**Kick-off memo: tracked robotic pool cleaner**

Hotels, clubs and schools with small commercial pools have staff who vacuum by hand every morning. We will offer them a corded, tracked robotic cleaner that does floor, walls and waterline unattended. Plan on 8,000 a year.

**Cleaning**
- Covers at least 150 m² of floor an hour, turns and overlap apart.
- Moves at least 15 m³ of water an hour through its filter.
- Holds 5 litres of debris, up to 2 kg wet. Takes leaves, and holds back everything above 70 microns.
- Climbs tiled walls to the waterline.

**Handling**
- No larger than 500 mm long, 480 wide and 320 high, to fit the store cupboards we surveyed.
- No more than 13 kg dry, without its cable.
- Staff will lift it full of water by hand, or haul it up by its cable. Each way must take 170 N.
- Emptying, and replacing worn scrubbing surfaces, must need no tools.

**Environment and supply**
- Chlorinated or salt-treated water from 10 to 35 °C, down to 4 m. Strong sun on the poolside.
- Electrical enclosure to IP68.
- It runs from our existing isolated poolside supply: 30 V DC, 150 W, with one data line. It must reach 22 m from that supply, and the cable must float.

**Cost**
- Factory cost of 420 US dollars, without poolside supply and cable. Tooling is written off over four years.

**Making it**
We have our own assembly hall, test tank and toolroom. Regular suppliers cover sheet metal, castings, machining, extrusions, plastics, rubber, textiles, springs, electronics and catalogue parts.

Please come back with a layout, the sums behind it, and an honest list of what still has to be proved in the tank.

---

**What the pool asks for**

Three cases size the robot. On the floor it needs width times speed: 150 m² an hour is 0.042 m²/s, so a 250 mm path needs at least 0.17 m/s. On a wall it must be almost weightless and be pressed on by its own water. At the edge it is lifted full of water, 170 N on the handle or the cable. Everything sits in chlorinated water and then in the sun, so metal is kept to 316 stainless where I can, the latch spring included, where 304 would resist less, and plastics must not swell.

**Canister in front, motors behind**

Five litres is a box of about 187 x 151 x 176 mm. Stacked on a motor compartment 57 mm high, with its cover and lid it would bring the robot to about 333 mm, over the 320 limit. So the canister stands ahead of the motors, straight over the floor inlet. The robot comes out 450 long on its fitted tracks, 432 wide and 282 high. A door underneath would leave the top closed, but staff would have to turn over a wet robot. The canister lifts out through a lid that opens 110 degrees.

**One dry box for three motors**

Separately sealed motors would each need a housing, a cable gland and a leak test. Instead, both track motors, the pump motor and the board share one sealed block. Only three shafts leave it, each through a twin-lip FKM seal rated to 1 bar. A 3.53 mm cord in a 2.8 mm groove is squeezed 21 % under twelve screws.

Die-cast aluminium would cool better, but it corrodes here and needs coating. PP-GF30 is cheaper and takes up hardly any water. At 4 m (0.04 N/mm²) the 80 mm wide, 3.2 mm floor, if its long edges are held stiffly, sees 0.04 x 80² / (2 x 3.2²) = 12.5 N/mm². The plastic does not carry heat, so a turned 316 cap over a silicone pad takes some 15 W from the pump motor's face to the water. At an estimated 0.9 K/W that is 14 K.

**Much water, little head**

With 90 W and about half of it lost, 15 m³/h can be lifted only about 1 m. That suits an axial impeller; a radial one would need a volute and more floor area. Three blades of 35 mm lead at 2,800 rpm, between radii of 13 and 37 mm, would move 22 m³/h without slip. I expect 15.5 to 17. The shaft needs 0.22 N m and the motor is rated 0.24. The inlet mouth is about 42 cm², so water enters at 1.1 m/s at 17 m³/h.

Water passes a coarse basket of 150 micron mesh, then a fine one of 60. A rubber lip round the inlet closes the way past them.

**Holding on to a wall**

The outlet slots face upward and total about 22 cm². The jet leaves at 2.1 m/s, and 4.7 kg/s x 2.1 m/s gives about 10 N toward the wall. Two foam floats of 1.17 litres bring the weight under water to an estimated 0.3 kg, or 3 N, with an empty basket. With a friction of 0.5 the tracks hold 5 N, and 4.2 N at 15.5 m³/h. Floats of 1.05 litres would leave 5 N of weight and no margin. Even 1.2 N is little, so the tank decides. To scrub the waterline, 60 mm of nose must leave the water. Its solid parts, roughly 0.5 litres with those of brush and tracks, then weigh 5 N more, and the tracks would slip. The longer canister that the check calls for adds up to 1 kg of plastic, a tenth denser than water: 1 N more. The floats must then gain another 0.12 litres of foam between them.

At 3 N of weight, 0.3 litres of trapped air would all but keep the robot afloat. Shoulder strips and pods would hold about 0.12 litres of it, so each has a 4 mm vent at its highest place.

**Two motors drive tracks and brushes**

A separate brush motor would add a fourth sealed shaft and its cost. Each front wheel therefore drives its own half of the brush.

- **Tracks:** 60 rpm gear motors drive 15 teeth into 40, so wheels turn at 22.5 rpm. With 36 track teeth of 15.875 mm pitch that is 0.21 m/s.
- **Torque:** a side needs an estimated 0.4 N m for weight and drag, and 0.4 x 2.35 = 0.9 N m for its brush. The motor's steady 1.2 N m gives 1.2 x 2.67 x 0.9 = 2.9 N m at the wheel.
- **Teeth:** at the current limit of 2 N m the pinion's tooth force is 2 / 0.015 = 133 N, about 19 N/mm² at the root of a 12 mm wide acetal tooth.
- **Side load:** the pinion runs in its own polyethylene bush and floats on the shaft's flats, which spares seal and gearbox.
- **Brush:** gears of 40, 17 and 17 teeth turn it the same way as the wheel, so it sweeps dirt back to the inlet as the robot drives forward. A direct mesh would throw dirt forward. The price is low scrubbing speed: 255 mm/s at the blade tips against 214 of travel, about 40 mm/s of slip.

Wheels run on wet acetal bushes over 11.8 mm stub axles of 316. Each axle's outer end is held by the side cover as well.

**Mouldings that do not shrink alike**

At 8,000 a year, injection moulding pays for the structure and the shells. Chassis, deck and side frames are PP-GF30 for stiffness; the shells are ASA, which keeps its colour in sun without paint. The cost aim asks for shared tools: one wheel serves four places, and one side cover, centre panel and float serve both sides.

Shell bosses stand in nests on the deck's posts, with screws from below. ASA on filled PP may be out by about 0.3 %, or 0.5 mm over the 155 mm between a shoulder strip's bosses. A round nest gives 0.1 mm. So a long shell is placed once in each direction, and its other bosses stand in slots with 0.6 mm to each side, or on flat posts.

**Lifting**

The handle leaves about 34 mm for fingers. Its four bosses, 8.6 wide and 2.5 deep in their nests, take 170 N at 2 N/mm². The three slotted nests run across the pull, so all four carry it. The cable's bend relief, rated 300 N, sits in a notch of the chassis rim, with the deck hooked behind that rim. The plug carries no pull.

**Cable and power**

I order 24.4 m of 10 mm foamed cable with an aramid cord. Its 1.5 mm² power cores have 0.57 ohm there and back, so 5 A leaves 27 V at the robot. Normal work takes 4.2 A. With every motor at its limit it is 3.2 + 2 x 0.95 x 24 / 27 = 4.9 A, which leaves 0.1 A for the board. With 3.3 A for the pump, the motors alone would take all that the supply has. The pump's plug has a wider pitch than the track motors', so it cannot be swapped with either of them.

**Building and servicing**

The block is closed and pressure-tested on the bench, then lowered into the chassis. Floats, cable and handle follow. The deck is built up aside with canister, lid, shells and flow guide, and goes on with four screws from below. Brushes, side frames, gears, wheels, tracks and covers come last. The same four screws lift the top off for service. Worn brush skins unhook from a dovetail in their cores.

**Check against the brief**

- **Floor coverage:** met; 242 mm swept x 0.214 m/s is 187 m²/h against 150.
- **Flow, 15 m³/h:** to be tested; 15.5 to 17 expected.
- **Debris, 5 litres:** missed. Five is the gross size; the coarse basket holds about 3.8. Canister and tracks must grow by three track pitches, 48 mm: 48 x 173 x 167 mm adds 1.4 litres. Leaves and 2 kg of wet debris are to be tested.
- **70 microns:** 60 micron mesh; sealing to be tested.
- **Walls and waterline:** walls to be tested, also with 2 kg of wet debris in the basket; the sum leaves 1.2 N of margin at 15.5 m³/h with an empty one. Debris 7 % denser than water would take it all. The waterline is missed: with the nose raised the tracks must hold about 8 N, which takes 16 N of thrust. Before release the outlet slots must be narrowed to about 11 cm² for it, and the pump's flow through them and the weight of debris worked out anew.
- **Size:** met, 450 x 432 x 282 mm of 500 x 480 x 320, or 498 long with the longer canister, where tolerances must still be fitted into 2 mm.
- **Mass:** 11.8 kg as drawn. If all but the 2 kg of motors grows with the length, 9.8 x 48 / 450 adds 1.0 kg; at 12.8 of 13 kg the longer robot is still to be weighed, and lightened if it is over.
- **170 N by handle or cable:** to be tested.
- **No tools:** met for emptying; brush skins to be tried with wet hands.
- **4 m and IP68:** to be tested.
- **Water and sun:** to be tested by soaking and weathering, acetal above all, since chlorine attacks it. For water at 35 °C, the heat of track motors and board is still to be worked out.
- **Supply:** met at normal work, 3.8 A at 30 V or 4.2 A at 27 V, of 5 A; a third core carries the data line. To be tested with every motor at its limit, where 3.2 + 1.7 = 4.9 A leaves 0.1 A for the board. The pump's flow at its limit of 3.2 A is to be tested too.
- **Reach:** met with 24.4 m of cable, since 22 m out and 4 m down is 22.4 m; floating to be tested.
- **Cost:** not costed; parts, and moulds spread over 32,000 robots, must be set against 420 dollars before release. Shared mouldings, brushed track motors without encoders and the track-driven brush serve it; 43 moulds weigh against it.

Other weak spots: lowered level, about 0.2 litres of air still stay under the deck and in its hollow posts. They carry 2 of the 3 N, so the deck needs vents too; until it has them the robot must be rocked as it sinks. The fenders' free ends, the centre panels' snap hooks and water left under the motor block need watching in trials, and more screws, stiffer hooks or more drain slots if they fail.

The longer canister, with its tracks and floats, is not yet in the model that follows. Chassis, deck, shells, side frames and side covers have to be worked out anew for it, and this holds up the release.

design.py (build123d, millimetres) builds the pieces and their assembly, and ends with product, the parts list, where each made piece names the folder of its shop programs. Its other words: bodies: what moves as one, the first standing still; joins: how the copies of a body hold; joints: a tree, each at 0 in the pose drawn; after: joints that move first; holds_by: the pair that keeps a setting, or hand, or load; stops: copies that meet at the end of a range; couples: gears, screws, belts and cables; rolls: how it runs on the floor; springs: their two ends; cables: drawn only; order: each copy with the way it comes from, and how far; show: about six seconds of the product at work; comes_out: pulls right out; along: threaded on before the wire is fixed; limbs: a latch, tab or flap that bends as part of its piece; carries: the load of its use; yearly: how many are made in a year; spec: the ratings, loads, sizes and flows of such a product; drives: what moves each axis; tools: tool points with their payload. Part 1 of 4:

FILE: design.py
"""Tracked robotic pool cleaner: corded, two track drives, a split front brush, an axial pump and a 5 litre canister."""
import math
from functools import cache

from build123d import *


# ---------------------------------------------------------------- general
SKIN = 2.8  # wall of the outer shells
WALL = 3.4  # wall of chassis, side frames and the flange of the motor cover
SEAM = 0.4  # gap between neighbouring shells
DRAFT, LEAST = 1, 0.6  # usual draft, and that of deep walls, bores and teeth
LEAD_IN = 0.4  # chamfer at the mouth of each seat
PRESS, RUN = 0.08, 0.2  # how much a pressed seat is tight, and the play of a wet bearing
PILOT, CLEAR, BOSS = 3.5, 4.6, 8.6  # holes and bosses for 4.2 thread-forming screws
PILOT_S, CLEAR_S, BOSS_S = 2.9, 3.9, 7.2  # the same for 3.5 screws
POST_BORE, POST_WALL, SEAT = 9.4, 2.2, 3  # hollow screw posts and the floor under a head
NEST = 2.5  # a boss stands so deep in the top of its post, which places it
DRIFT = 0.5  # a slotted nest lets its boss lie so much farther off to each side, for no two mouldings shrink alike
CLEAR_WIDE = CLEAR + 2 * DRIFT  # the screw hole of a flat post does so all round

# ---------------------------------------------------------------- running gear
AXLE_Z = 96
TRACK_PITCH, WHEEL_TEETH, STRAIGHT_PITCHES = 15.875, 36, 16
AXLE_Y = TRACK_PITCH * STRAIGHT_PITCHES / 2
TRACK_X, TRACK_W, TRACK_IN, TRACK_OUT, TREAD_R = 168, 40, 92.2, 96, 98
BAND_R, LUG_H, LUG_EDGE = 89.5, 3, 3  # the track's thicker middle and the teeth on it
TRACK_STRETCH = 12  # the track is drawn as moulded; the wheels stretch its loop by so much, 1.1 %, and hold it taut with about 25 N
GUARD_X, GUARD_R = 152, 89  # inboard face of the side frame; radius of side frame and side cover
FIELD_R, FIELD_X, WIDTH = 46.5, 211.5, 432
BRUSH_Y, BRUSH_R, BRUSH_PATH, BRUSH_PRESS = -165, 46, 254, 1.5  # the floor bends the blades by so much
BRUSH_Z = AXLE_Z - TREAD_R + BRUSH_R - BRUSH_PRESS
BRUSH_GAP, BLADE_ROOT, BLADE_ROWS, BLADE_L, BLADE_PITCH, FIRST_ROW = 6, 29, 24, 34, 44, 7
SUPPORT_FIN = [(-180, 40, 8), (-158, 28), (-134, 15), (-113, 15), (-113.5, 30), (-129, 60, 20), (-131, 99, 3), (-139, 102, 4), (-169, 78, 10)]  # side profile (y, z)

# ---------------------------------------------------------------- body
FLOOR_Z, RIM_Z, DECK_Z = 19, 187, 190
ARCH_X, ARCH_Z, ARCH_R = 132.5, 139, 49  # outside of the brush arch
FENDER_Z, FLARE_R = 82, 85
SHELL_SEAM_Y, LID_SEAM_Y, LID_LIP_Z = -5, 62, 199
LEDGE_X, LEDGE_Z = 132.5, 221.5  # step in the fender's shoulder

# Side profiles (y, z) of the nose, at stations x: the handle, its inserts and the fenders lie on it.
NOSE = [
    (0, [(-224, 70), (-223, 110), (-221.5, 140), (-216.5, 153), (-206, 162), (-190, 167), (-150, 190), (-80, 216), (10, 232)]),
    (55, [(-222.5, 70), (-221.5, 110), (-220, 140), (-215, 153), (-204.5, 162.5), (-188, 168.5), (-150, 191), (-80, 216), (10, 232)]),
    (89, [(-218, 70), (-217, 110), (-215.5, 138), (-209.5, 156), (-197, 172), (-178, 189), (-150, 202), (-80, 219), (10, 232)]),
    (110, [(-213.5, 70), (-212.5, 108), (-210, 134), (-203.5, 155), (-191, 174), (-174, 190), (-148, 202), (-80, 220), (10, 232)]),
    (130, [(-208.5, 70), (-207.5, 100), (-203.5, 128), (-196, 150), (-186, 169), (-171, 185), (-140, 201), (-80, 220), (10, 232)]),
    (150, [(-202, 70), (-201, 98), (-196, 124), (-187, 144), (-177, 160), (-163, 174), (-135, 190), (-80, 207), (10, 216)])]
HANDLE_PLAN = [(83, -260), (132, -176, 50), (135.5, -152, 50), (135.5, -138.5), (80, -161)]
BAR_REAR = -194  # leaves 34 for the fingers between the handle's bar and the deck
OPENING_PLAN = [(75, BAR_REAR, 12), (101, -136)]
INSERT_PLAN = [(86, -211, 2), (118, -198.5, 9), (127.5, -172.5, 2), (101.5, -180, 3)]
LENS_PLAN, LENS_STUD = [(97.5, -199.7, 2), (112.5, -193.8, 4), (116, -184, 3), (105.5, -186, 3)], (120.3, -179.8)  # raised in the window's sunk field
INSERT_FOOT = ((90.5, -208.5, 153.5), (114, -199.5, 156), (87, -199, 153.5))  # blunts its lower edge
# Top of lid and rear panel at stations y: height in the middle, then (x, z) of crest, foot of the scoop, and edge.
DOME = [
    (-176, 201, (70, 194), (82, 191), (90, 188)),
    (-147, 222, (74, 216), (86, 213), (94.5, 210.5)),
    (-124, 236, (80, 229), (91, 225.5), (99, 222.5)),
    (-95, 249, (88, 239), (97, 235), (103, 232)),
    (-70, 257, (88, 247.5), (100, 240), (106.5, 236.5)),
    (-59, 260.5, (85, 251.5), (100, 242), (107.5, 238)),
    (-45, 264, (76, 257), (92, 241.5), (108.5, 240)),
    (-10, 270, (71, 263), (91, 245), (110, 243)),
    (25, 273, (68, 267), (89, 247), (110, 245)),
    (62, 274, (68, 269), (88, 249), (109.5, 246.5)),
    (110, 272, (67, 268), (87, 249), (106.5, 247)),
    (185, 267, (65, 265), (85, 247), (101, 244))]
# Centre ridge and the brow over the latch at stations y: half width and height of the top.
RIDGE = [(-104, 3.6, 243), (-78, 3.8, 256.5), (-57, 4.2, 265.5), (-36, 5, 272), (-3, 6, 277), (30, 6.5, 278.5), (52, 6.5, 278), (60, 6.5, 272)]
BROW = [(-140, 26, 223), (-122, 28, 239.5), (-110, 30, 243), (-94, 31, 245)]
DISH_PLAN = [(7, -70), (64, -70), (54, 49, 12), (7, 53)]
BADGE_PLAN = [(22, -148, 4), (27, -124, 3)]
# Shoulder strip at stations y: (x, z) of inner edge, crease and lower edge.
STRIP = [
    (-160, (93, 199), (133.5, 194), (135, 190)),
    (-138, (97.5, 211), (134, 205.5), (135.5, 202)),
    (-105, (102.5, 225), (133.5, 218.5), (135, 214.5)),
    (-67, (107.5, 234.5), (131.5, 230), (133.5, 223.5)),
    (-30, (110, 240), (130, 238), (132, 229)),
    (-4, (111, 243), (129, 241), (131.5, 232)),
    (25, (110.5, 245), (137, 240.5), (139.5, 232.5)),
    (54, (110.5, 246), (145, 239.5), (148, 232.5)),
    (100, (108, 247), (138, 240.5), (141, 232.5)),
    (150, (104.5, 246), (128.5, 242), (131.5, 232.5)),
    (184, (102, 243), (121, 239.5), (124, 232.5))]
SHELL_TOP, SHELL_NOTCH_Y, SHELL_NOTCH_Z = 232, 154, 198
# Facets of the rear shell and of a pod, three points each, counter-clockwise from outside.
SHELL_FACETS = [
    ((134.5, SHELL_SEAM_Y, 190), (158, 76, 190), (LEDGE_X, SHELL_SEAM_Y, 232)),
    ((158.5, 76, 190), (155, 180, 190), (158, 76, 215)),
    ((158, 81, 205), (154, 176, 217), (149, 55, 232)),
    ((154, 176, 217), (130, 165, 232), (149, 55, 232)),
    ((155, 179, 190), (0, 183, 190), (155, 178, 217)),
    ((154, 177, 217), (100, 182, 217), (130, 171, 232))]
POD_Z = 193
POD_FACETS = [
    ((139.4, 0, 193), (143.4, -190, 193), (139.7, 0, 218)),
    ((158.6, 76, 193), (136.6, -1, 193), (136.9, -1, 218)),
    ((167, -92, 193), (164, 40, 193), (166.5, -92, 203)),
    ((146, -115, 193), (167, -97, 193), (146, -114, 203)),
    ((130, -113, 193), (160, -113, 193), (130, -112, 203)),
    ((164, 36, 193), (148, 50, 193), (164, 34, 213)),
    ((166, -92, 202), (163, 36, 211), (140, -26, 216)),
    ((150, -112, 204), (150, -20, 214.5), (140, -112, 205)),
    ((150, -20, 214.5), (150, 40, 217.5), (140, -20, 215.5))]
POD_CREASE = [(156, -58), (162, 12), (157, 26), (147.5, -13)]
FLANK = ((143, -190, 190), (139, 0, 190), (142.3, -190, 230))  # side of the fender

FLARE_EDGE = ((GUARD_X - 0.3, 0, 76), (GUARD_X - 0.3, 100, 76), (GUARD_X - 1.4, 0, 176))
FENDER_INNER_X = 121  # where the fender ends under the strip
TONGUE_X, TONGUE_Y, TONGUE_TOP = 147, -201.5, 92  # on the chassis; a forked rib at the fender's lower end sits on it
TRIM_TOP, TRIM_X, LID_GAP = 239.6, 101, 1.8
SLOT_W, TOP_SLOTS, FLANK_SLOTS = 4.4, 17, 10

# A small flat at the lower edge of a shell takes its gate: place, and the way that it faces
GATE_LANDS = {"handle": ((0, -221.3, ARCH_Z + 0.2), (0, -1)), "strip": ((147.1, 56, 233), (1, 0)), "pod": ((166.8, -92, POD_Z), (1, 0)),
              "shell": ((0, 182.5, SHELL_NOTCH_Z + 0.2), (0, 1)), "trim": ((0, 165.2, SHELL_TOP + 0.3), (0, -1)), "panel": ((109.3, 66.5, 240), (1, 0))}

# Side cover: z from its inner edge, and its section (radius, z).
COVER_X, COVER_FLOOR, CATCH_Z = 204, 4.8, -7
COVER_PROFILE = [(0, 2), (49.2, 2), (49.9, 9.2, 0.4), (53, 9.2, 2), (60.5, 5.2, 20), (86.2, 2.6, 0.5), (86.3, 0), (GUARD_R, 0), (GUARD_R - 0.1, 5.2, 2.5),
                 (61.5, 8, 18), (54, WIDTH / 2 - COVER_X, 5), (47.4, WIDTH / 2 - COVER_X, 2), (FIELD_R, COVER_FLOOR), (0, COVER_FLOOR)]
HOOK_PLACES, HOOK_Y, HOOK_W, HOOK_T, BARB = (-90, 0, 90), 43.5, 12, 1.6, 0.7  # snap hooks of the centre panel

# Screw bosses under the shells: x, y and the height of their lower end
STRIP_BOSSES = [(115, -100, 208), (120, 55, 228), (115.5, 140, 228)]
FENDER_BOSSES = [(128, -118, 194), (127, -30, 210)]
SHELL_BOSSES = [(136, 78, 215), (130, 118, 215), (70, 170, 215)]
PANEL_BOSSES = [(74, 67, 240), (93, 152, 233)]
POD_BOSSES = [(152, -80, POD_Z), (152, 5, POD_Z)]
VENT, STRIP_VENT, POD_VENT = 4, (115, 100), (152, 30)  # the air under strips and pods leaves here as the robot sinks
HANDLE_BOSSES = [(50, -205, ARCH_Z + 6), (113, -160, 178)]
INSERT_BOSS = (110, -186, 160)
TRIM_BOSS = (32, 170, 224)
LATCH_BOSS = (37, -131, 206)
ARM_BOSS_Y, ARM_BOSS_Z = (14, 38), 249
LID_REST_X, LID_REST_Z = 50, 201  # two ribs behind the lid's lip lie on a wall of the deck

# ---------------------------------------------------------------- lid hinge and latch
HINGE_X, HINGE_Y, HINGE_Z, HINGE_PIN, HINGE_HUB, LID_SWING = 59, 92, 258.5, 4, 6, 110  # opened so far, the lid leans 15 degrees past its balance
PIN_GRIP, PIN_L, CLIP_D, CLIP_T = 18.5, 21, 3.2, 0.6  # clevis pin: from its head to the groove, and to its end; DIN 6799 clip
ARM_W, ARM_INNER, ARM_OUTER = 10.8, 32.2, 38.6  # the arm's arc clears the rear panel inside and the rising canister outside
LATCH_Y, LATCH_Z, LATCH_PIN, LATCH_W, LATCH_SWING = -143.5, 211, 3, 4, 9
SPRING_Y, SPRING_D, SPRING_WIRE, SPRING_SEAT, SPRING_FITTED, SPRING_FREE = -130, 6, 0.6, 206, 15, 21

# ---------------------------------------------------------------- chassis and deck
TUB_X, TUB_FRONT, TUB_REAR, TUB_CORNER = 148.5, -114.2, 176, 30
CHEEK_END = -102  # the cheeks of the brush arch end inside the tub's wall and floor
TOE = [(-207.5, FENDER_Z - 0.3), (-201.5, 52), (-188, FLOOR_Z)]  # front of the cheeks under the fenders (y, z)
INLET_X, INLET_Y, INLET_W, INLET_TOP, INLET_LIP = 73, -60, 30, 44, 12
INLET_PLAN = [(s * INLET_X, INLET_Y + t * INLET_W / 2, 5) for s, t in ((-1, -1), (1, -1), (1, 1), (-1, 1))]
LIP_FOOT, LIP_TIP, LIP_PRESS, LIP_GROOVE = (10, 12), 5.6, 0.8, 3  # inlet seal: how far foot and tip lie outside the inlet; how far the basket bends the tip
DRAIN_X, DRAIN_Y, STRIP_PITCH = 62, 8, 50
SUPPORT_BOSS = (9, -100)
GUARD_BOSSES, GUARD_SEAT = [(-90, 150), (-85, 42), (30, 42), (40, 155), (148, 160)], 162  # y, z; x of their ends
DECK_SCREWS = [(120, -85), (144, 171)]  # reached from below on the whole robot; the top then lifts off the motor block
PLENUM_X, PLENUM_FRONT, PLENUM_REAR, PLENUM_WALL, PANEL_EDGE_Z = 85.5, 63, 162.9, 3, 240  # walls that lead the pump's water to the grilles
DECK_NOSE, DECK_STEP = [(0, -162, 600), (84, -151, 6), (88, -138)], 2  # plan of the wall behind the handle; its lower part stands so far forward
SLEEVE, SLEEVE_D, SLEEVE_NECK = (-58, -181, 179), 15.2, 5  # short tube that stands behind the handle: x, y, top
ROLLER_X, ROLLER_Y, ROLLER_Z, ROLLER_D, ROLLER_W, ROLLER_PIN = 96, 205, 186, 20, 11, 5
RELIEF_W, RELIEF_H, RELIEF_LIP, TUBE_D = 18, 16, 3, 6  # notches in the rear rim, for the cable's bend relief and the depth sensor's tube
CABLE_D, CABLE_BEND = 10, 36  # floating cable: two cores of 1.5 mm2, a data core of 0.5 mm2 and an aramid cord in a foamed jacket; its bend over the plug

# ---------------------------------------------------------------- gearing and axles
MODULE, BACKLASH, WHEEL_GEAR, PINION, BRUSH_GEAR = 2, 0.4, 40, 15, 17
GEAR_X, GEAR_W, WEB_X, HUB_END, SPOKES, SPOKE_END = 157.2, 12, 172.2, 201.6, 8, 191
PINION_Y, PINION_Z = AXLE_Y - 33, AXLE_Z - 44  # a 3-4-5 triangle on the centre distance of 55
AXLE_D, AXLE_THREAD, AXLE_SEAT, AXLE_END, COLLAR_D, COLLAR_T, COLLAR_AF = 12, 8, 168, 202.8, 20, 3, 17
AXLE_CHAMFER, AXLE_TAP, AXLE_DRILL = 0.6, 12, 17.2
SPIGOT_D, SPIGOT_END = 8, AXLE_END + SEAT + 0.1  # passes through the side cover, so that the axle's screw is tightened on steel
JOURNAL, JOURNAL_BORE, PINION_WELL, BUSH_L, BUSH_X = 14, 7.6, 9.6, 12, 156
PINION_X = GEAR_X + 0.8  # the motor places the pinion, so it keeps clear of its bush's flange
IDLER_POST, IDLER_END = 12, 165
COVER_POST, COVER_SEAT = 32, 2.3  # posts for the side cover, above and below the axles' line; the floor under their screws, whose heads clear the centre panel
THRUST_END = 129.4  # the brush core's thrust ring runs against the cheek of the arch
CORE_R, CORE_END, HEX_AF, HEX_DEEP, SPINDLE_D, SPINDLE_L, SUPPORT_W, SUPPORT_HUB = 26.5, 127, 12, 12, 8, 50, 7, 10
CORE_BORE, CORE_FLANGE, CORE_KEYS, KEY_W, KEY_H, KEY_L, BRUSH_STRETCH = 47.2, 1.9, 4, 2.4, 1.2, 60, 0.25
CHANNEL, CHANNEL_AT, CHANNEL_WALL = [(21.5, -4.4), (28, -3), (28, 3), (21.5, 4.4)], 37.5, 1.4  # dovetail along the core, in which both edges of the wrap-round brush hook
SLIT = [(18, -2.5), (30, -1.2), (30, 1.2), (18, 2.5)]

# ---------------------------------------------------------------- motor block
BLOCK_X, BLOCK_Y, BLOCK_HALF, BLOCK_CORNER = 120.3, 113, 40, 3  # inside, at the rim
BLOCK_FLOOR, BLOCK_RIM, BLOCK_WALL = 24, 78, 3.2
CORD, GROOVE_AT, GROOVE_W, GROOVE_DEEP = 3.53, 4, 4.5, 2.8
BLOCK_SCREWS = [(x, BLOCK_Y + s * 52) for x in (-104, -52, 0, 52, 104) for s in (-1, 1)] + [(s * 132, 120) for s in (-1, 1)]
BLOCK_FEET, BLOCK_FOOT_Z = [(133, 70), (133, 146)], 60
MOTOR_X, MOTOR_D, MOTOR_GEAR, MOTOR_CAN, MOTOR_BOSS, MOTOR_PCD = 112.4, 36, 39.5, 57, 22, 28
SHAFT_D, SHAFT_FLATS, SHAFT_END, SHAFT_CUT, WASHER_T = 8, 6, 143, 14, 0.8
GASKET_D, GASKET_T, POUCH = 31, 2, (10, 30, 50)
OUTLET_BORE, REGISTER_DEEP = 8.5, 3
RING_D, RING_CORD, RING_SEAT_D, RING_SEAT_X, RING_LEAD = 20, 1.5, 22.3, 121.7, 1  # O-ring of a drive outlet, squeezed 23 %; it goes in from outside over a lead-in of 20 degrees
OUTLET_D, OUTLET_T, OUTLET_FLAT, NOSE_D, NOSE_END, NUT_X, NUT_AF, NUT_T, LIP_D, LIP_W, LIP_X = 38, 6, 16, 18, 130.6, 124, 27, 6, 14, 4, 124.2
NOSE_PITCH, NOSE_CHAMFER, UNDERCUT_D, UNDERCUT_W, ROOT_D, CRADLE_X = 1, 0.6, 16.6, 1.6, 19, 40  # thread of the nose, its relief and that at the flange; rib under a gear motor's can
PUMP_D, PUMP_FACE, PUMP_L, PUMP_EAR, PUMP_BOSS, PUMP_BOSS_H = 63, 154, 80, 28.3, 26, 2.5
TURRET, TURRET_TOP, SEAL_D, SEAL_W = 36.5, 158, 22, 7
PAD_T, PAD_HOLE, CAP_FLANGE, CAP_FOOT, CAP_D, CAP_BORE, CAP_TOP, CAP_REGISTER = 1, 27, 58, 154.8, 49.6, 50, 166, 2  # pump cap; the pad under it is squeezed by a fifth
CAP_RING, CAP_CORD, CAP_GROOVE_D, CAP_GROOVE_W, CAP_GROOVE_Z = 47, 2, 47, 2.65, 162.4  # its O-ring, squeezed 23 %
IMPELLER_Z, IMPELLER_R, IMPELLER_HUB, IMPELLER_H, IMPELLER_LEAD, IMPELLER_BLADES = 186, 37, 13, 22, 35, 3
BLADE_T, PUMP_TIP, PUMP_FLATS = 2.2, 6, 5
GUIDE_R, GUIDE_TOP, GUIDE_EAR, GUIDE_VANES, GUARD_RINGS = IMPELLER_R + 1.5, 236, 42, 5, (21.5, 30)
CAGE_R, CAGE_BARS, CAGE_FOOT = (45.5, 50), 28, 163  # bars round the pump's mouth, under 9 apart
BOARD_X, BOARD_Y, BOARD_Z, BOARD_L, BOARD_W, BOARD_T, BOARD_HOLES = -8, 133, 37, 184, 36, 1.6, (-87, 0, 87)
SOCKET_AT, SOCKET_D, PLUG_L, SENSOR_AT, BARB_D = (-62, 131), 20, 46, (62, 133), 4.6
FLOAT_X, FLOAT_W, TONGUE_W, FLOAT_FRONT, FLOAT_STEP, FLOAT_REAR, FLOAT_LOW, FLOAT_TOP = 117, 50, 36, -75, 52, 160, 26, RIM_Z - 0.3
FLOAT_PEGS, PEG_D, PEG_TOP = (85, 140), 12, 112

# ---------------------------------------------------------------- canister
BAY_X, BAY_Y, BAY_HALF, BAY_CORNER, BAY_TOP = 96, -29, 78, 14, 203
BASKET_WALL, BASKET_DRAFT, BASKET_RIM, MESH_T, CANISTER_TOP = 2.4, 1.5, 4, 0.3, 217
BASKETS = {"fine": (0, 30, 0), "coarse": (-4.8, 36, BASKET_WALL)}  # size against the bay, floor, lift of the rim
CHIMNEY_TOP, FLAP_T, FLAP_CORNER, FLAP_HOLE, CLAMP_T, MESH_CORNER = 62, 1.5, 4, 4, 2.5, 3
FINE_CHIMNEY_TOP = CHIMNEY_TOP - BASKET_WALL  # the coarse duct's roof seats on the fine duct, so all water passes the inlet flap
CANISTER_HOOK, CANISTER_TAB = 11, 24  # half widths
CANISTER_BARB, RELEASE_Z = 1.6, 192  # how far a hook reaches under the basket's rim; lower end of its finger tab
BAIL_X, BAIL_TOP, BAIL_BAR, BAIL_W = 56, 254, 10, 20  # handle of the canister
INLET_CLAMPS, INLET_CLAMP_Y = (-36.5, 36.5), INLET_Y + INLET_W / 2 + 14
INLET_SCREWS = [x + t * STRIP_PITCH / 2 for x in INLET_CLAMPS for t in (1, -1)]


# ================================================================ shaping helpers
def tan(degrees):
    return math.tan(math.radians(degrees))


def both(half):
    """A list of (x, ...) entries, then the same mirrored in x in reverse order: a closed, symmetric run."""
    return [*half, *[(-p[0], *p[1:]) for p in reversed(half) if p[0]]]


def outline(points, grow=0.0, z=0.0, plane=Plane.XY):
    """A closed wire through counter-clockwise corners (u, v) or (u, v, radius), moved outward by grow."""
    corners, edges, ends = [Vector(p[0], p[1], z) for p in points], [], []
    for k, point in enumerate(points):
        a, b = (corners[k] - corners[k - 1]).normalized(), (corners[(k + 1) % len(points)] - corners[k]).normalized()
        turn = math.atan2(a.cross(b).Z, a.dot(b))
        out = Vector(a.Y + b.Y, -a.X - b.X).normalized()
        tip = corners[k] + out * (grow / math.cos(turn / 2))
        r = max(point[2] + math.copysign(1, turn) * grow, 0.3) if len(point) > 2 and point[2] else 0
        run = r * abs(math.tan(turn / 2))
        ends.append((tip - a * run, tip - out * math.copysign(r / math.cos(turn / 2) - r, turn), tip + b * run, r))
    for k, (start, middle, end, r) in enumerate(ends):
        if r:
            edges.append(Edge.make_three_point_arc(start, middle, end))
        edges.append(Edge.make_line(end, ends[(k + 1) % len(ends)][0]))
    return Wire(edges).transform_shape(plane.reverse_transform)


def prism(points, start, end, draft=DRAFT, grow=0.0, plane=Plane.XY):
    """That outline from start to end along the plane's normal, narrowing toward end by draft."""
    return Solid.make_loft([outline(points, grow, start, plane), outline(points, grow - abs(end - start) * tan(draft), end, plane)], ruled=True)


def oblong(x0, x1, y0, y1, r=0):
    return [(x0, y0, r), (x1, y0, r), (x1, y1, r), (x0, y1, r)]


def rod(d, start, end, x=0, y=0, draft=0, plane=Plane.XY):
    """A cylinder of diameter d at start, narrowing toward end by draft."""
    at = Plane(plane.from_local_coords((x, y, start)), z_dir=plane.z_dir * math.copysign(1, end - start))
    return Solid.make_cone(d / 2, d / 2 - abs(end - start) * tan(draft), abs(end - start), at) if draft else Solid.make_cylinder(d / 2, abs(end - start), at)


def bore(d, mouth, end, x=0, y=0, draft=0, plane=Plane.XY):
    """A seat of diameter d from its mouth to end, with a lead-in."""
    step = math.copysign(LEAD_IN, end - mouth)
    return rod(d, mouth, end, x, y, draft, plane).fuse(rod(d + 4 * LEAD_IN, mouth - step, mouth + 2 * step, x, y, 45, plane))


def block(x0, x1, y0, y1, z0, z1):
    return Solid.make_box(abs(x1 - x0), abs(y1 - y0), abs(z1 - z0), Plane((min(x0, x1), min(y0, y1), min(z0, z1))))


def across(points, x0=-300, x1=300):
    """A side profile (y, z) drawn across from x0 to x1."""
    return Solid.extrude(Face(outline(points, 0, x0, Plane.YZ)), (x1 - x0, 0, 0))


def resample(stations, rows, places):
    """Rows of numbers at other stations, on curves through the given rows that never overshoot them."""
    steps = [b - a for a, b in zip(stations, stations[1:])]
    rates = [[(v - u) / h for u, v in zip(a, b)] for a, b, h in zip(rows, rows[1:], steps)]
    slopes = [rates[0], *([2 * p * q / (p + q) if p * q > 0 else 0 for p, q in zip(a, b)] for a, b in zip(rates, rates[1:])), rates[-1]]
    out = []
    for s in places:
        k = max(min(sum(s >= a for a in stations) - 1, len(steps) - 1), 0)
        t, h = (s - stations[k]) / steps[k], steps[k]
        out.append([(1 + 2 * t) * (1 - t) ** 2 * a + t * (1 - t) ** 2 * h * p + t * t * (3 - 2 * t) * b + t * t * (t - 1) * h * q for a, b, p, q in zip(rows[k], rows[k + 1], slopes[k], slopes[k + 1])])
    return out


def spaced(a, b, count):
    return [a + (b - a) * k / (count - 1) for k in range(count)]


def sections(rows, places):
    """The runs of points that rows (station, points) give at those stations."""
    flat = resample([r[0] for r in rows], [[v for p in r[1] for v in p] for r in rows], places)
    return [[Vector(*r[k:k + 2]) for k in range(0, len(r), 2)] for r in flat]


def sculpt(rows, blends, inset, start, end, bottom, count):
    """A smooth solid along y under rows (y, [(x, z), ...] from right to left), inset below that surface.
    blends: how far each inner corner is rounded back; None makes it a crown from neighbour to neighbour."""
    places, wires = spaced(start, end, count), []
    for y, run, ahead, behind in zip(places, *(sections(rows, [p + d for p in places]) for d in (0, 0.5, -0.5))):
        lines = []
        for k in range(len(run) - 1):
            way = (run[k + 1] - run[k]).normalized()
            inward = Vector(-way.Y, way.X)
            slope = (ahead[k] + ahead[k + 1] - behind[k] - behind[k + 1]).dot(inward) / 2
            lines.append((inward, inset * math.hypot(1, slope), way))
        moved = [run[0] + lines[0][0] * lines[0][1]]
        for k in range(1, len(run) - 1):
            (m, a, _), (n, b, _) = lines[k - 1], lines[k]
            moved.append(run[k] + (m * a + n * b) / (1 + m.dot(n)))
        moved.append(run[-1] + lines[-1][0] * lines[-1][1])
        moved[0] += lines[0][2] * ((bottom - moved[0].Y) / lines[0][2].Y)
        moved[-1] += lines[-1][2] * ((bottom - moved[-1].Y) / lines[-1][2].Y)
        moved = [Vector(p.X, y, p.Y) for p in moved]

        def back(k, step):
            blend, span = blends[k - 1], moved[k + step] - moved[k]
            if blend is None:
                return back(k + step, -step)
            shrink = inset * lines[k - 1][2].cross(lines[k][2]).Z
            return moved[k] + span.normalized() * min(max(blend - shrink, 0.5), 0.42 * span.length)

        edges, last = [], moved[0]
        for k in range(1, len(moved) - 1):
            if (back(k, -1) - last).length > 1e-6:
                edges.append(Edge.make_line(last, back(k, -1)))
            last = back(k, 1)
            edges.append(Edge.make_bezier(back(k, -1), moved[k], last))
        wires.append(Wire([*edges, Edge.make_line(last, moved[-1]), Edge.make_line(moved[-1], moved[0])]))
    return Solid.make_loft(wires)


def facet(points, inset=0.0):
    """The plane through three points, moved inward by inset."""
    a, b, c = map(Vector, points)
    return Plane(a, z_dir=(b - a).cross(c - a)).offset(-inset)


def behind(shape, planes):
    for plane in planes:
        shape = shape.split(plane, Keep.BOTTOM)
    return shape


def faceted(blank, planes, radius, inset):
    """A convex body behind those planes, its edges rounded to radius, inset below its surface."""
    return behind(blank, [plane.offset(-radius) for plane in planes]).solid().offset_3d([], radius - inset, kind=Kind.ARC)


def flipped(shape):
    return shape.mirror(Plane.YZ)


def tubes(bosses, d=BOSS, pilot=PILOT):
    """Screw bosses that rise from (x, y, z) into the shell above them."""
    return [rod(d, z, z + 32, x, y, -LEAST) - rod(pilot, z - 1, z + 33, x, y, LEAST) for x, y, z in bosses]


def slot(d, start, end, x, y, way, draft=0):
    """An upright rod that is drawn out by DRIFT to both sides along the axis way."""
    def rim(r, z):
        at, along = Vector(x, y, z), way.direction
        aside = Vector(-along.Y, along.X) * r
        ends = [(at + (along * DRIFT - aside) * s, at + along * (DRIFT + r) * s, at + (along * DRIFT + aside) * s) for s in (1, -1)]
        return Wire([edge for arc, other in (ends, ends[::-1]) for edge in (Edge.make_three_point_arc(*arc), Edge.make_line(arc[2], other[0]))])

    return Solid.make_loft([rim(d / 2, start), rim(d / 2 - abs(end - start) * tan(draft), end)], ruled=True)


def post(x, y, foot, top, boss=BOSS, way=None, hole=CLEAR):
    """A hollow post whose screw goes in from below: its outside, its bore, the screw's hole and, unless boss is 0, a nest for that boss. With a way, hole and nest are slots along it."""
    seat, mouth = boss + RUN + 0.1, top + NEST
    if way:
        lead_in = slot(seat + 4 * LEAD_IN, mouth + LEAD_IN, mouth - 2 * LEAD_IN, x, y, way, 45)
        holes = [slot(hole, top + 1, top - SEAT - 1, x, y, way), slot(seat, mouth, top, x, y, way, DRAFT).fuse(lead_in)]
    else:
        holes = [rod(hole, top + 1, top - SEAT - 1, x, y), *([bore(seat, mouth, top, x, y, DRAFT)] if boss else [])]
    return rod(POST_BORE + 2 * POST_WALL, mouth if boss else top, foot, x, y, -LEAST), rod(POST_BORE, top - SEAT, foot - 4, x, y, -LEAST), *holes


def gear_outline(teeth, z, lean=0.0):
    """Involute teeth of 20 degrees, the first on the x axis, thinner all round by lean."""
    pitch = MODULE * teeth / 2
    base, tip, root = pitch * math.cos(math.radians(20)), pitch + MODULE - lean, pitch - 1.25 * MODULE - lean

    def half(r):
        roll = math.acos(base / max(r, base))
        return (math.pi * MODULE / 4 - BACKLASH / 4 - lean / math.cos(math.radians(20))) / pitch + tan(20) - math.radians(20) - math.tan(roll) + roll

    edges, low = [], max(base, root + 0.3)
    for k in range(teeth):
        def at(r, side, tooth=k):
            angle = 2 * math.pi * tooth / teeth + side * half(r)
            return Vector(r * math.cos(angle), r * math.sin(angle), z)

        edges += [Edge.make_line(at(root, -1), at(low, -1)), Edge.make_three_point_arc(at(low, -1), at((low + tip) / 2, -1), at(tip, -1)), Edge.make_line(at(tip, -1), at(tip, 1)),
                  Edge.make_three_point_arc(at(tip, 1), at((low + tip) / 2, 1), at(low, 1)), Edge.make_line(at(low, 1), at(root, 1)), Edge.make_line(at(root, 1), at(root, -1, k + 1))]
    return Wire(edges)


def gear(teeth, start, end):
    return Solid.make_loft([gear_outline(teeth, start), gear_outline(teeth, end, abs(end - start) * tan(LEAST))], ruled=True)


def hexagon(flats):
    return [(flats / math.sqrt(3) * math.cos(k * math.pi / 3), flats / math.sqrt(3) * math.sin(k * math.pi / 3)) for k in range(6)]


def figure(points):
    """A face for a sketch, through corners (u, v) or (u, v, radius)."""
    return Face(outline(points))


def gate_land(name):
    at, (x, y) = GATE_LANDS[name]
    return Plane(at, z_dir=(x, y, tan(LEAST)))


def hollow(rooms, bosses):
    """Takes the rooms out of the part that is being built, and leaves its bosses standing."""
    for room in rooms:
        add(room.cut(*bosses), mode=Mode.SUBTRACT)


# ================================================================ outer bodies
@cache
def nose(inset):
    """The solid under the nose's side profiles."""
    middle = NOSE[3][1]
    run = [0]
    for a, b in zip(middle, middle[1:]):
        run.append(run[-1] + math.dist(a, b))
    along = [*spaced(0, run[6], 16), *spaced(run[6], run[-1], 9)[1:]]
    rows = [(x, resample(run, points, along)) for x, points in both(NOSE)]
    rows.sort(key=lambda r: r[0])
    places, wires = spaced(-150, 150, 31), []
    for x, points, left, right in zip(places, *(sections(rows, [p + d for p in places]) for d in (0, 0.5, -0.5))):
        moved = []
        for k, p in enumerate(points):
            way = (points[min(k + 1, len(points) - 1)] - points[max(k - 1, 0)]).normalized()
            inward = Vector(way.Y, -way.X)
            q = p + inward * (inset * math.hypot(1, (left[k] - right[k]).dot(inward)))
            moved.append(Vector(x, q.X, q.Y))
        corner = Vector(x, moved[-1].Y + 1, 60)
        wires.append(Wire([Edge.make_spline(moved, parameters=along), Edge.make_line(moved[-1], corner), Edge.make_line(corner, moved[0])]))
    return Solid.make_loft(wires)


def arch(inset=0.0):
    """The brush arch, drawn along y."""
    x = ARCH_X - inset
    return Solid.extrude(Face(outline([(x + 1.5, 0), (x - 0.5, ARCH_Z - inset, ARCH_R - inset), (0.5 - x, ARCH_Z - inset, ARCH_R - inset), (-x - 1.5, 0)], 0, 60, Plane.XZ)), (0, -200, 0))


def handle_plan(inset):
    return prism(both(HANDLE_PLAN), 110, 215, 0.6, 0.6 - inset)


def opening(inset):
    return prism(both(OPENING_PLAN), 215, 110, 2, 1 + inset)


@cache
def handle_body(inset):
    body = nose(inset) & block(-145, 145, -240, -137.2, 118, 220)
    body = body - opening(inset)
    brim = [e for e in body.edges() if e.center().Z > 160 and e.bounding_box().size.Z < 42 and e.bounding_box().min.Z > 150 and abs(e.center().X) < 105 and e.center().Y < -145]
    return body.fillet(6 - inset, brim) & handle_plan(inset)


def handle_under(lift=0.0):
    """What lies below the handle's lower edges."""
    return arch(-0.2 - lift).fuse(across([(BAR_REAR - lift, 100), (-100, 100), (-100, 192 + lift), (-152, 190.6 + lift), (-174, 162 + lift), (BAR_REAR + 1 - lift, 150 + lift)]))


def insert_plan(grow=0.0):
    return prism(INSERT_PLAN, 200, 140, 1, grow + 0.4)


def insert_body():
    return (nose(0) & insert_plan(-0.3)).split(facet(INSERT_FOOT), Keep.TOP)


@cache
def fender_body(inset):
    body = (nose(inset) & block(100, 149, -230, 8, 76, 240)).split(facet(FLANK, inset), Keep.BOTTOM)
    side = min(body.faces(), key=lambda f: -f.normal_at().X)
    body = body.fillet(5 - inset, [max(side.edges(), key=lambda e: e.length)])
    body -= prism(oblong(LEDGE_X, 170, -120, 30), LEDGE_Z - inset, 245, -DRAFT, inset)
    r = FLARE_R - inset
    ring = [(-AXLE_Y - r - 0.6, 76), (-AXLE_Y + 16, 76), (-AXLE_Y + 16, AXLE_Z + r), (-AXLE_Y - r + 1.2, AXLE_Z + r, r - 1)]
    flare = across(ring, 130, GUARD_X + 5).split(facet(((137.5, 0, 76), (138.5, 0, 176), (137.5, 100, 76)), inset), Keep.BOTTOM)
    return body.fuse(flare, nose(inset) & across(ring, 130, 148)) if inset else body.fuse(flare.split(facet(FLARE_EDGE), Keep.BOTTOM))


def fender_under(lift=0.0):
    """What lies below the fender's lower edges."""
    return across([(-260, 40), (60, 40), (60, DECK_Z + 0.2 + lift), (-AXLE_Y + 9, DECK_Z + 0.2 + lift), (-AXLE_Y + 7, FENDER_Z + lift), (-260, FENDER_Z + lift)]).fuse(arch(-0.3))


def fender_fork():
    """The rib whose notch sits on the chassis' tongue."""
    rib = prism(oblong(TONGUE_X - 1.1, TONGUE_X + 1.1, -220, TONGUE_Y + 8), FENDER_Z + 0.5, 165, -LEAST)
    return rib - prism(oblong(130, 160, TONGUE_Y - 2, TONGUE_Y + 2), FENDER_Z, TONGUE_TOP + 0.5, 3)


def fender_ends():
    """What is cut from the fender under the strip and at the rear shell."""
    return [prism(cut, 240, 70, LEAST, 0.3) for cut in ([(90, -160), (130, -160), (130, -135), (FENDER_INNER_X, -127), (FENDER_INNER_X, 30), (90, 30)], oblong(90, 170, SHELL_SEAM_Y - SEAM, 30))]


@cache
def dome(inset, start, end):
    rows = [(y, both([(edge[0] + 0.9, edge[1] - 50), edge, foot, crest, (0, 2 * top - crest[1])])) for y, top, crest, foot, edge in DOME]
    return sculpt(rows, [2.5, 3, 6, None, 6, 3, 2.5], inset, start, end, 180, round((end - start) / (6 if start < 0 else 10)))


def rib_body(rows, inset, lean, blend):
    return sculpt([(y, both([(w + 30 * tan(lean), z - 30), (w, z)])) for y, w, z in rows], [blend, blend], inset, rows[0][0] + inset, rows[-1][0] - inset, min(r[2] for r in rows) - 12, 14)


def dish(inset):
    floor = facet(((0, 0, 266.5), (50, 0, 262.5), (0, 50, 267.5)), inset)
    return prism(DISH_PLAN, 258, 282, -25, inset - 2).split(floor, Keep.TOP)


@cache
def lid_body(inset):
    body = dome(inset, -176, 70)
    body = body.cut(dish(inset), flipped(dish(inset))).fuse(rib_body(RIDGE, inset, 20, 2.5)).fuse(rib_body(BROW, inset, 20, 2))
    return body & prism([(0, -177, 330), (130, -147), (130, 90), (-130, 90), (-130, -147)], 185, 290, 2, 0.5 - inset)


def lid_under(lift=0.0):
    """What lies below the lower edges of lid and rear panel."""
    return across([(-220, 150), (240, 150), (240, PANEL_EDGE_Z + lift), (25, PANEL_EDGE_Z + lift), (-45, 234 + lift), (-95, 225 + lift), (-124, 214 + lift), (-150, LID_LIP_Z + lift), (-220, LID_LIP_Z + lift)])


@cache
def panel_body(inset):
    body = dome(inset, 55, 185)
    return body & Solid.make_loft([outline([(-130, 40), (130, 40), (130, y - 8), (0, y + 5, 900), (-130, y - 8)], -inset * 1.25, z) for y, z in ((184, 232), (151, 276))], ruled=True)


@cache
def strip_body(inset):
    rows = [(y, [(low[0] + 0.3 * (low[0] - crease[0]), low[1] - 0.3 * (crease[1] - low[1])), crease, ((crease[0] + edge[0]) / 2, (crease[1] + edge[1]) / 2 + 2), edge, (edge[0] - 0.3, edge[1] - 17)]) for y, edge, crease, low in STRIP]
    body = sculpt(rows, [3, None, 1.5], inset, -160, 184, 180, 44)
    return behind(body, [facet(((135, -137.5, 190), (93, -155, 190), (135, -136.5, 230))[::-1], inset), facet(((128, 169, 232), (100, 178, 232), (128, 163, 243)), inset)])


def strip_under(lift=0.0):
    """What lies below the strip's lower edge."""
    places = spaced(-160, 54, 12)
    edge = [Vector(60, y, z + 0.5 + lift) for y, (z,) in zip(places, resample([r[0] for r in STRIP], [[r[3][1]] for r in STRIP], places))]
    corners = [edge[-1], Vector(60, 240, edge[-1].Z), Vector(60, 240, 140), Vector(60, -220, 140), Vector(60, -220, edge[0].Z), edge[0]]
    return Solid.extrude(Face(Wire([Edge.make_spline(edge), *(Edge.make_line(a, b) for a, b in zip(corners, corners[1:]))])), (160, 0, 0))


@cache
def shell_body(inset):
    facets = [*SHELL_FACETS, *[[(-x, y, z) for x, y, z in reversed(f)] for f in SHELL_FACETS]]
    ledge = block(125, 145, -20, 30, 180, LEDGE_Z - inset).split(facet(FLANK, inset), Keep.BOTTOM)  # the fender's step runs out on it
    return faceted(block(-170, 170, -20, 190, 180, 240), [Plane.XY.offset(SHELL_TOP), *map(facet, facets)], 4, inset).fuse(ledge, flipped(ledge))


def shell_under(lift=0.0):
    return across([(-60, 150), (240, 150), (240, SHELL_NOTCH_Z + lift), (SHELL_NOTCH_Y + 1, SHELL_NOTCH_Z + lift), (SHELL_NOTCH_Y, DECK_Z + 0.2 + lift), (-60, DECK_Z + 0.2 + lift)])


def shell_front():
    return prism(oblong(-200, 200, -40, SHELL_SEAM_Y), 240, 170, LEAST, 0.5)


def shell_window():
    return prism(both([(108, -30), (122, -30), (122, 40), (128, 50), (123, 150), (104, 164)])[1:-1], 235, 180, 1)


@cache
def pod_body(inset):
    return faceted(block(130, 175, -125, 60, 180, 225), map(facet, POD_FACETS), 3.5, inset)


@cache
def trim_body(inset):
    plan = [(-TRIM_X, 165), (TRIM_X, 165), (TRIM_X, 177, 3.5), (0, 186, 700), (-TRIM_X, 177, 3.5)]
    body = prism(plan, 222, TRIM_TOP - inset, 5, 0.9 - inset)
    return body if inset else body.fillet(1.5, body.edges().group_by(Axis.Z)[-1])


def trim_under(lift=0.0):
    return block(-150, 150, 120, 230, 190, SHELL_TOP + 0.3 + lift)


def lid_seam(side):
    """What lies behind (1) or before (-1) the seam between lid and rear panel."""
    return prism(oblong(-130, 130, *sorted((LID_SEAM_Y - side * LID_GAP / 2, LID_SEAM_Y + side * 60))), 280, 170, LEAST, 0.1)


def pod_crease():
    """The sunk facet on a pod's shoulder."""
    return prism(POD_CREASE, 203, 220, -15, -1).split(facet(POD_FACETS[6], 1.1), Keep.TOP)


def pod_under(lift=0.0):
    return block(100, 200, -160, 100, 150, POD_Z + lift)


# ================================================================ shells
def make_handle():
    with BuildPart() as handle:
        add(handle_body(0))
        hollow([handle_body(SKIN), handle_under()], tubes(both(HANDLE_BOSSES)))
        add([insert_plan(), flipped(insert_plan())], mode=Mode.SUBTRACT)
        split(bisect_by=gate_land("handle"), keep=Keep.BOTTOM)
    return handle.part


def make_corner_window():
    with BuildPart() as window:
        add(insert_body())
        hollow([nose(4.2)], tubes([INSERT_BOSS]))
        add(prism(INSERT_PLAN, 200, 140, 1, -3.5) - nose(2), mode=Mode.SUBTRACT)
        add([(body & nose(0.7)) - nose(SKIN) for body in (prism(LENS_PLAN, 150, 195, 1, 0.2), rod(3.6, 170, 190, *LENS_STUD, DRAFT))])
    return window.part


def make_corner_blank():
    with BuildPart() as blank:
        add(insert_body())
        hollow([nose(SKIN)], tubes([INSERT_BOSS]))
        mirror(about=Plane.YZ, mode=Mode.REPLACE)
    return blank.part


@cache
def make_left_fender():
    with BuildPart() as fender:
        add(fender_body(0))
        hollow([fender_body(SKIN), fender_under()], [*tubes(FENDER_BOSSES), fender_fork()])
        add(handle_plan(-SEAM), mode=Mode.SUBTRACT)
        add(fender_ends(), mode=Mode.SUBTRACT)
    return fender.part


def make_right_fender():
    with BuildPart() as fender:
        add(make_left_fender())
        mirror(about=Plane.YZ, mode=Mode.REPLACE)
    return fender.part

@cache
def make_left_strip():
    with BuildPart() as strip:
        add(strip_body(0))
        hollow([strip_body(SKIN), strip_under()], tubes(STRIP_BOSSES))
        add(rod(VENT, 250, 238, *STRIP_VENT, DRAFT), mode=Mode.SUBTRACT)
        split(bisect_by=gate_land("strip"), keep=Keep.BOTTOM)
    return strip.part


def make_right_strip():
    with BuildPart() as strip:
        add(make_left_strip())
        mirror(about=Plane.YZ, mode=Mode.REPLACE)
    return strip.part


@cache
def make_left_pod():
    with BuildPart() as pod:
        add(pod_body(0))
        hollow([pod_body(SKIN), pod_under()], tubes(POD_BOSSES))
        add(pod_crease(), mode=Mode.SUBTRACT)
        add(rod(VENT, 220, 206, *POD_VENT, DRAFT), mode=Mode.SUBTRACT)
        split(bisect_by=gate_land("pod"), keep=Keep.BOTTOM)
    return pod.part


def make_right_pod():
    with BuildPart() as pod:
        add(make_left_pod())
        mirror(about=Plane.YZ, mode=Mode.REPLACE)
    return pod.part


def make_rear_shell():
    with BuildPart() as shell:
        add(shell_body(0))
        hollow([shell_body(SKIN), shell_under()], tubes(both(SHELL_BOSSES)))
        add([shell_window(), shell_front(), *(rod(BOSS + 1.4, 240, 220, x, y) for x, y, z in both([TRIM_BOSS]))], mode=Mode.SUBTRACT)
        split(bisect_by=gate_land("shell"), keep=Keep.BOTTOM)
    return shell.part


def badge_window():
    return prism(both(BADGE_PLAN), 250, 205, 2, 1.5)


def lid_ribs():
    """They spread the load of the hinge arms' bosses."""
    (a, b), low = ARM_BOSS_Y, ARM_BOSS_Z + 0.3
    side_view = across([(-40, 260), (a - 6, low), (b + 6, low), (58, 264), (58, 280), (-40, 280)])
    return [prism(oblong(s * HINGE_X - 0.85, s * HINGE_X + 0.85, *run), low - 1, 275, -LEAST) & side_view for s in (1, -1) for run in ((-38, a - 2.6), (a + 2.6, b - 2.6), (b + 2.6, 56))]


def lid_rests():
    return [prism(oblong(s * LID_REST_X - 0.85, s * LID_REST_X + 0.85, -175, -151), LID_REST_Z, 225, -LEAST) for s in (1, -1)]


def make_lid():
    with BuildPart() as lid:
        add(lid_body(0))
        hollow([lid_body(SKIN), lid_under()], [*tubes(both([LATCH_BOSS, *[(HINGE_X, y, ARM_BOSS_Z) for y in ARM_BOSS_Y]]), BOSS_S, PILOT_S), *lid_ribs(), *lid_rests()])
        add([badge_window(), lid_seam(1)], mode=Mode.SUBTRACT)
    return lid.part


def grille_slots():
    """Outlet slots: across the top, on both flanks and, in the rear slope."""
    slots = [oblong(x - SLOT_W / 2, x + SLOT_W / 2, 72, 86 - max(abs(x) - 40, 0) * 0.8 - (x / 40) ** 2) for x in spaced(-54, 54, TOP_SLOTS)]
    for y in spaced(72, 131, FLANK_SLOTS):
        slots += [[(s * 73.5, y - 2), (s * 83, y - 1 + (y - 73) / 20), (s * 83, y + 3 + (y - 73) / 20), (s * 73.5, y + 2)][::s] for s in (1, -1)]
    slots += [oblong(x - 3, x + 3, 161, 171) for x in spaced(-54, 54, 13)]
    return [prism(slot, 276, 242, 1, 0.2) for slot in slots]


def arm_gaps(start, end):
    """Where the hinge arms pass the walls under the lid's seam."""
    return [prism(oblong(s * HINGE_X - HINGE_HUB, s * HINGE_X + HINGE_HUB, 50, 70), start, end, LEAST, 0.3) for s in (1, -1)]


def make_rear_panel():
    """Its front wall keeps the pump's water from under the lid, and stops the hinge arms."""
    front_wall = prism(oblong(-120, 120, 40, LID_SEAM_Y + 3), PANEL_EDGE_Z, 280, -LEAST).cut(*arm_gaps(PANEL_EDGE_Z - 1, HINGE_Z))
    with BuildPart() as panel:
        add(panel_body(0))
        hollow([panel_body(SKIN), lid_under()], [*tubes(both(PANEL_BOSSES)), front_wall])
        add(lid_seam(-1), mode=Mode.SUBTRACT)
        add(grille_slots(), mode=Mode.SUBTRACT)
        split(bisect_by=gate_land("panel"), keep=Keep.BOTTOM)
    return panel.part


def make_rear_trim():
    with BuildPart() as trim:
        add(trim_body(0))
        hollow([trim_body(2.4), trim_under()], tubes(both([TRIM_BOSS]), BOSS_S, PILOT_S))
        split(bisect_by=gate_land("trim"), keep=Keep.BOTTOM)
    return trim.part


# ================================================================ lid hinge and latch
def arm_pockets():
    """Room for the screw heads under the hinge arm, and the screws' holes."""
    return [prism(oblong(-3.6, 3.6, ARM_BOSS_Y[0] - 5.5, ARM_BOSS_Y[1] + 5.5, 3.4), ARM_BOSS_Z - 13, ARM_BOSS_Z - SEAT), *(rod(CLEAR_S, ARM_BOSS_Z - 4, ARM_BOSS_Z + 1, 0, y) for y in ARM_BOSS_Y)]


def about_hinge(u, v, angle, *radius):
    """The corner (u, v) from the hinge, turned about it by angle."""
    at = Vector(u, v).rotate(Axis.Z, angle)
    return HINGE_Y + at.X, HINGE_Z + at.Y, *radius


def make_hinge_arm():
    """A swan neck that reaches under the rear panel; its middle plane is x = 0. Its spoke lies level when the lid is open."""
    top, nose_y, neck_y = ARM_BOSS_Z, ARM_BOSS_Y[0] - 8, ARM_BOSS_Y[1] + 6
    outer = [(neck_y, top - 10), about_hinge(ARM_OUTER / math.cos(math.radians(26)), 0, 270, ARM_OUTER), about_hinge(ARM_OUTER, 5, 296)]
    hub = [about_hinge(u, v, LID_SWING, r) for u, v, r in ((4.2, -5, 4), (4.2, 4.2, 3.8), (-4.2, 4.2, 3), (-7, 0, 2))]
    inner = [about_hinge(-ARM_INNER - 0.4, 0, LID_SWING, 2), about_hinge(ARM_INNER / math.cos(math.radians(38)), 0, 243, ARM_INNER), (LID_SEAM_Y - 1.1, top)]
    pocket = [*outer, about_hinge(-2, -5.7, LID_SWING), about_hinge(-2, 0, LID_SWING), *inner, (neck_y, top)]
    with BuildPart() as arm:
        add([prism([(nose_y, top - 5), *outer, *hub, *inner, (nose_y, top)], 0, ARM_W / 2, LEAST, 0, Plane.YZ), rod(7.4, 1, HINGE_HUB, HINGE_Y, HINGE_Z, DRAFT, Plane.YZ)])
        add(prism(pocket, HINGE_HUB, 1.4, DRAFT, -2.3, Plane.YZ), mode=Mode.SUBTRACT)
        mirror(about=Plane.YZ)
        add([*arm_pockets(), rod(HINGE_PIN + RUN, -7, 7, HINGE_Y, HINGE_Z, 0, Plane.YZ)], mode=Mode.SUBTRACT)
    return arm.part


def button_pad(inset):
    """The slope under the latch button's face."""
    return facet(((0, -148, 221.3), (50, -148, 221.3), (0, -124, 235.8)), inset)


def button_plan():
    return prism([(-19, -145.6, 3), (19, -145.6, 3), (25.5, -125.5, 3), (-25.5, -125.5, 3)], 212, 240, DRAFT, 1.4)


def make_latch_button():
    y, z, w = LATCH_Y, LATCH_Z, LATCH_W / 2
    with BuildPart() as button:
        add(button_plan().split(button_pad(0), Keep.BOTTOM).split(button_pad(2.5), Keep.TOP))
        add([body.split(button_pad(1), Keep.BOTTOM) for body in (prism(oblong(-w - 0.3, w + 0.3, y - 3.2, SPRING_Y), 236, z + 5, LEAST), rod(SPRING_D + 4, z + 5, 236, 0, SPRING_Y, -LEAST))])
        add(across([(y - 2, DECK_Z), (y + 0.5, 180), (y + 1.7, 180), (y + 4.5, RIM_Z - 1.7), (y + 4.5, RIM_Z - 0.7), (y + 2, RIM_Z - 0.7), (y + 2, z - 4), (y + 3.5, z - 2), (y + 3.5, z + 5), (y - 3, z + 5), (y - 3, z - 2), (y - 2, z - 4)], -w, w))
        add([rod(SPRING_D + 0.6, z + 4, SPRING_SEAT + SPRING_FITTED, 0, SPRING_Y, DRAFT), rod(LATCH_PIN + 0.2, -5, 5, y, z, 0, Plane.YZ)], mode=Mode.SUBTRACT)
        add(rod(SPRING_D - 2.5, SPRING_SEAT + SPRING_FITTED - 1, 240, 0, SPRING_Y, DRAFT).split(button_pad(2.5), Keep.BOTTOM), mode=Mode.SUBTRACT)
    return button.part


def make_latch_bracket():
    x, y, top = LATCH_BOSS
    with BuildPart() as bracket:
        add(prism([(-10, LATCH_Y - 5, 2), (10, LATCH_Y - 5, 2), (x + 6, y - 5, 4), (x + 6, y + 7, 4), (-x - 6, y + 7, 4), (-x - 6, y - 5, 4)], top - 3, top))
        add([prism(oblong(*sorted((s * (LATCH_W / 2 + 0.2), s * 6)), LATCH_Y - 4.5, LATCH_Y + 4.5), top - 1, LATCH_Z + 3.6, LEAST) for s in (1, -1)])  # cheeks
        add(rod(SPRING_D + 4, top - 1, LATCH_Z + 2.2, 0, SPRING_Y, DRAFT))  # spring cup, and the stop of the button
        add([rod(SPRING_D + 0.8, 220, SPRING_SEAT, 0, SPRING_Y, DRAFT), block(-LATCH_W / 2 - 0.2, LATCH_W / 2 + 0.2, -160, LATCH_Y + 2, 190, top)], mode=Mode.SUBTRACT)
        with Locations((x, y, top), (-x, y, top)):
            Hole(CLEAR_S / 2)
        add(rod(LATCH_PIN - PRESS, -7, 7, LATCH_Y, LATCH_Z, 0, Plane.YZ), mode=Mode.SUBTRACT)
    return bracket.part


def make_latch_spring():
    # The room that its coils fill as fitted
    with BuildPart() as spring:
        add(rod(SPRING_D, 0, SPRING_FITTED) - rod(SPRING_D - 2 * SPRING_WIRE, 0, SPRING_FITTED))
    return spring.part


# ================================================================ chassis and deck
def tub(inset):
    front = TUB_FRONT + inset * 0.24  # the front wall is thicker, for it has draft both ways
    body = prism(both([(130, front, 8), (TUB_X, -104, 10), (TUB_X, TUB_REAR, TUB_CORNER)]), RIM_Z + bool(inset), FLOOR_Z + inset, LEAST, -inset)
    return body.fillet(6 - inset, body.edges().group_by(Axis.Z)[0])


def hood(top=ARCH_Z):
    """The room in which the brush arch and its cheeks stand, as far forward as the nose."""
    plan = both([(0, -226, 550), (98, -215, 60), (ARCH_X + 3, -203.5), (GUARD_X - 0.5, -203.5), (GUARD_X - 0.5, TUB_FRONT + 2.5)])
    return prism(plan, top, FLOOR_Z - 10, LEAST, (top - ARCH_Z) * tan(LEAST)) & across([(-260, 200), (-260, 110), *TOE, (-100, FLOOR_Z), (-100, 200)][::-1])


def chassis_posts():
    """Those on the brush arch, and those on the floor. Round nests on the left place handle, corner window and motor block; the others are slots across the robot, which still take the pull of a lift."""
    on_arch = [post(x, y, 118, z, way=None if (x, y, z) in (HANDLE_BOSSES[0], INSERT_BOSS) else Axis.X) for x, y, z in both([*HANDLE_BOSSES, INSERT_BOSS])]
    under_block = [post(x, y, FLOOR_Z + 1, BLOCK_FOOT_Z, way=None if x > 0 else Axis.X) for x, y in both(BLOCK_FEET)]
    return on_arch, [*under_block, *(post(x, y, FLOOR_Z + 1, RIM_Z, 0) for x, y in both(DECK_SCREWS[:1]))]


def inlet(grow, start, end, draft=DRAFT):
    return prism(INLET_PLAN, start, end, draft, grow)


def rim_notches():
    """They take the cable's bend relief and the end of the depth sensor's tube; the deck closes them."""
    sizes = ((SOCKET_AT[0], RELIEF_W + RUN, RELIEF_H + 0.1), (SENSOR_AT[0], TUBE_D, TUBE_D))
    return [prism(oblong(x - w / 2, x + w / 2, TUB_REAR - 8, TUB_REAR + 4), RIM_Z - deep, RIM_Z + 1, -LEAST) for x, w, deep in sizes]


def inlet_band(inner, outer, start, end, draft=DRAFT):
    """A wall round the inlet that narrows toward end."""
    return inlet(outer, start, end, draft) - inlet(inner, start, end, -draft)


def hand_opening():
    """The gap in the top of the arch through which the fingers close round the handle."""
    x, y, top = SLEEVE
    return prism([(-88, BAR_REAR, 10), (x - 8, BAR_REAR), (x - 8, y + 8, 7.9), (x + 8, y + 8, 7.9), (x + 8, BAR_REAR), (88, BAR_REAR, 10), (88, -126, 10), (-88, -126, 10)], ARCH_Z + 1, ARCH_Z - 8)


def sleeve_bore():
    return rod(9.6, SLEEVE[2] + 1, 130, *SLEEVE[:2], LEAST)


def drain_slots():
    return [prism(oblong(s * DRAIN_X + x - 4, s * DRAIN_X + x + 4, DRAIN_Y + 12, DRAIN_Y + 34, 2), FLOOR_Z + 5, FLOOR_Z - 1) for s in (1, -1) for x in range(-24, 25, 12)]


def floor_pilots():
    return [rod(PILOT_S, FLOOR_Z - 1, 30, x, y, LEAST) for x, y in floor_bosses()]


def floor_bosses():
    return [*both([SUPPORT_BOSS]), *[(s * DRAIN_X + t * STRIP_PITCH / 2, DRAIN_Y) for s in (1, -1) for t in (1, -1)]]
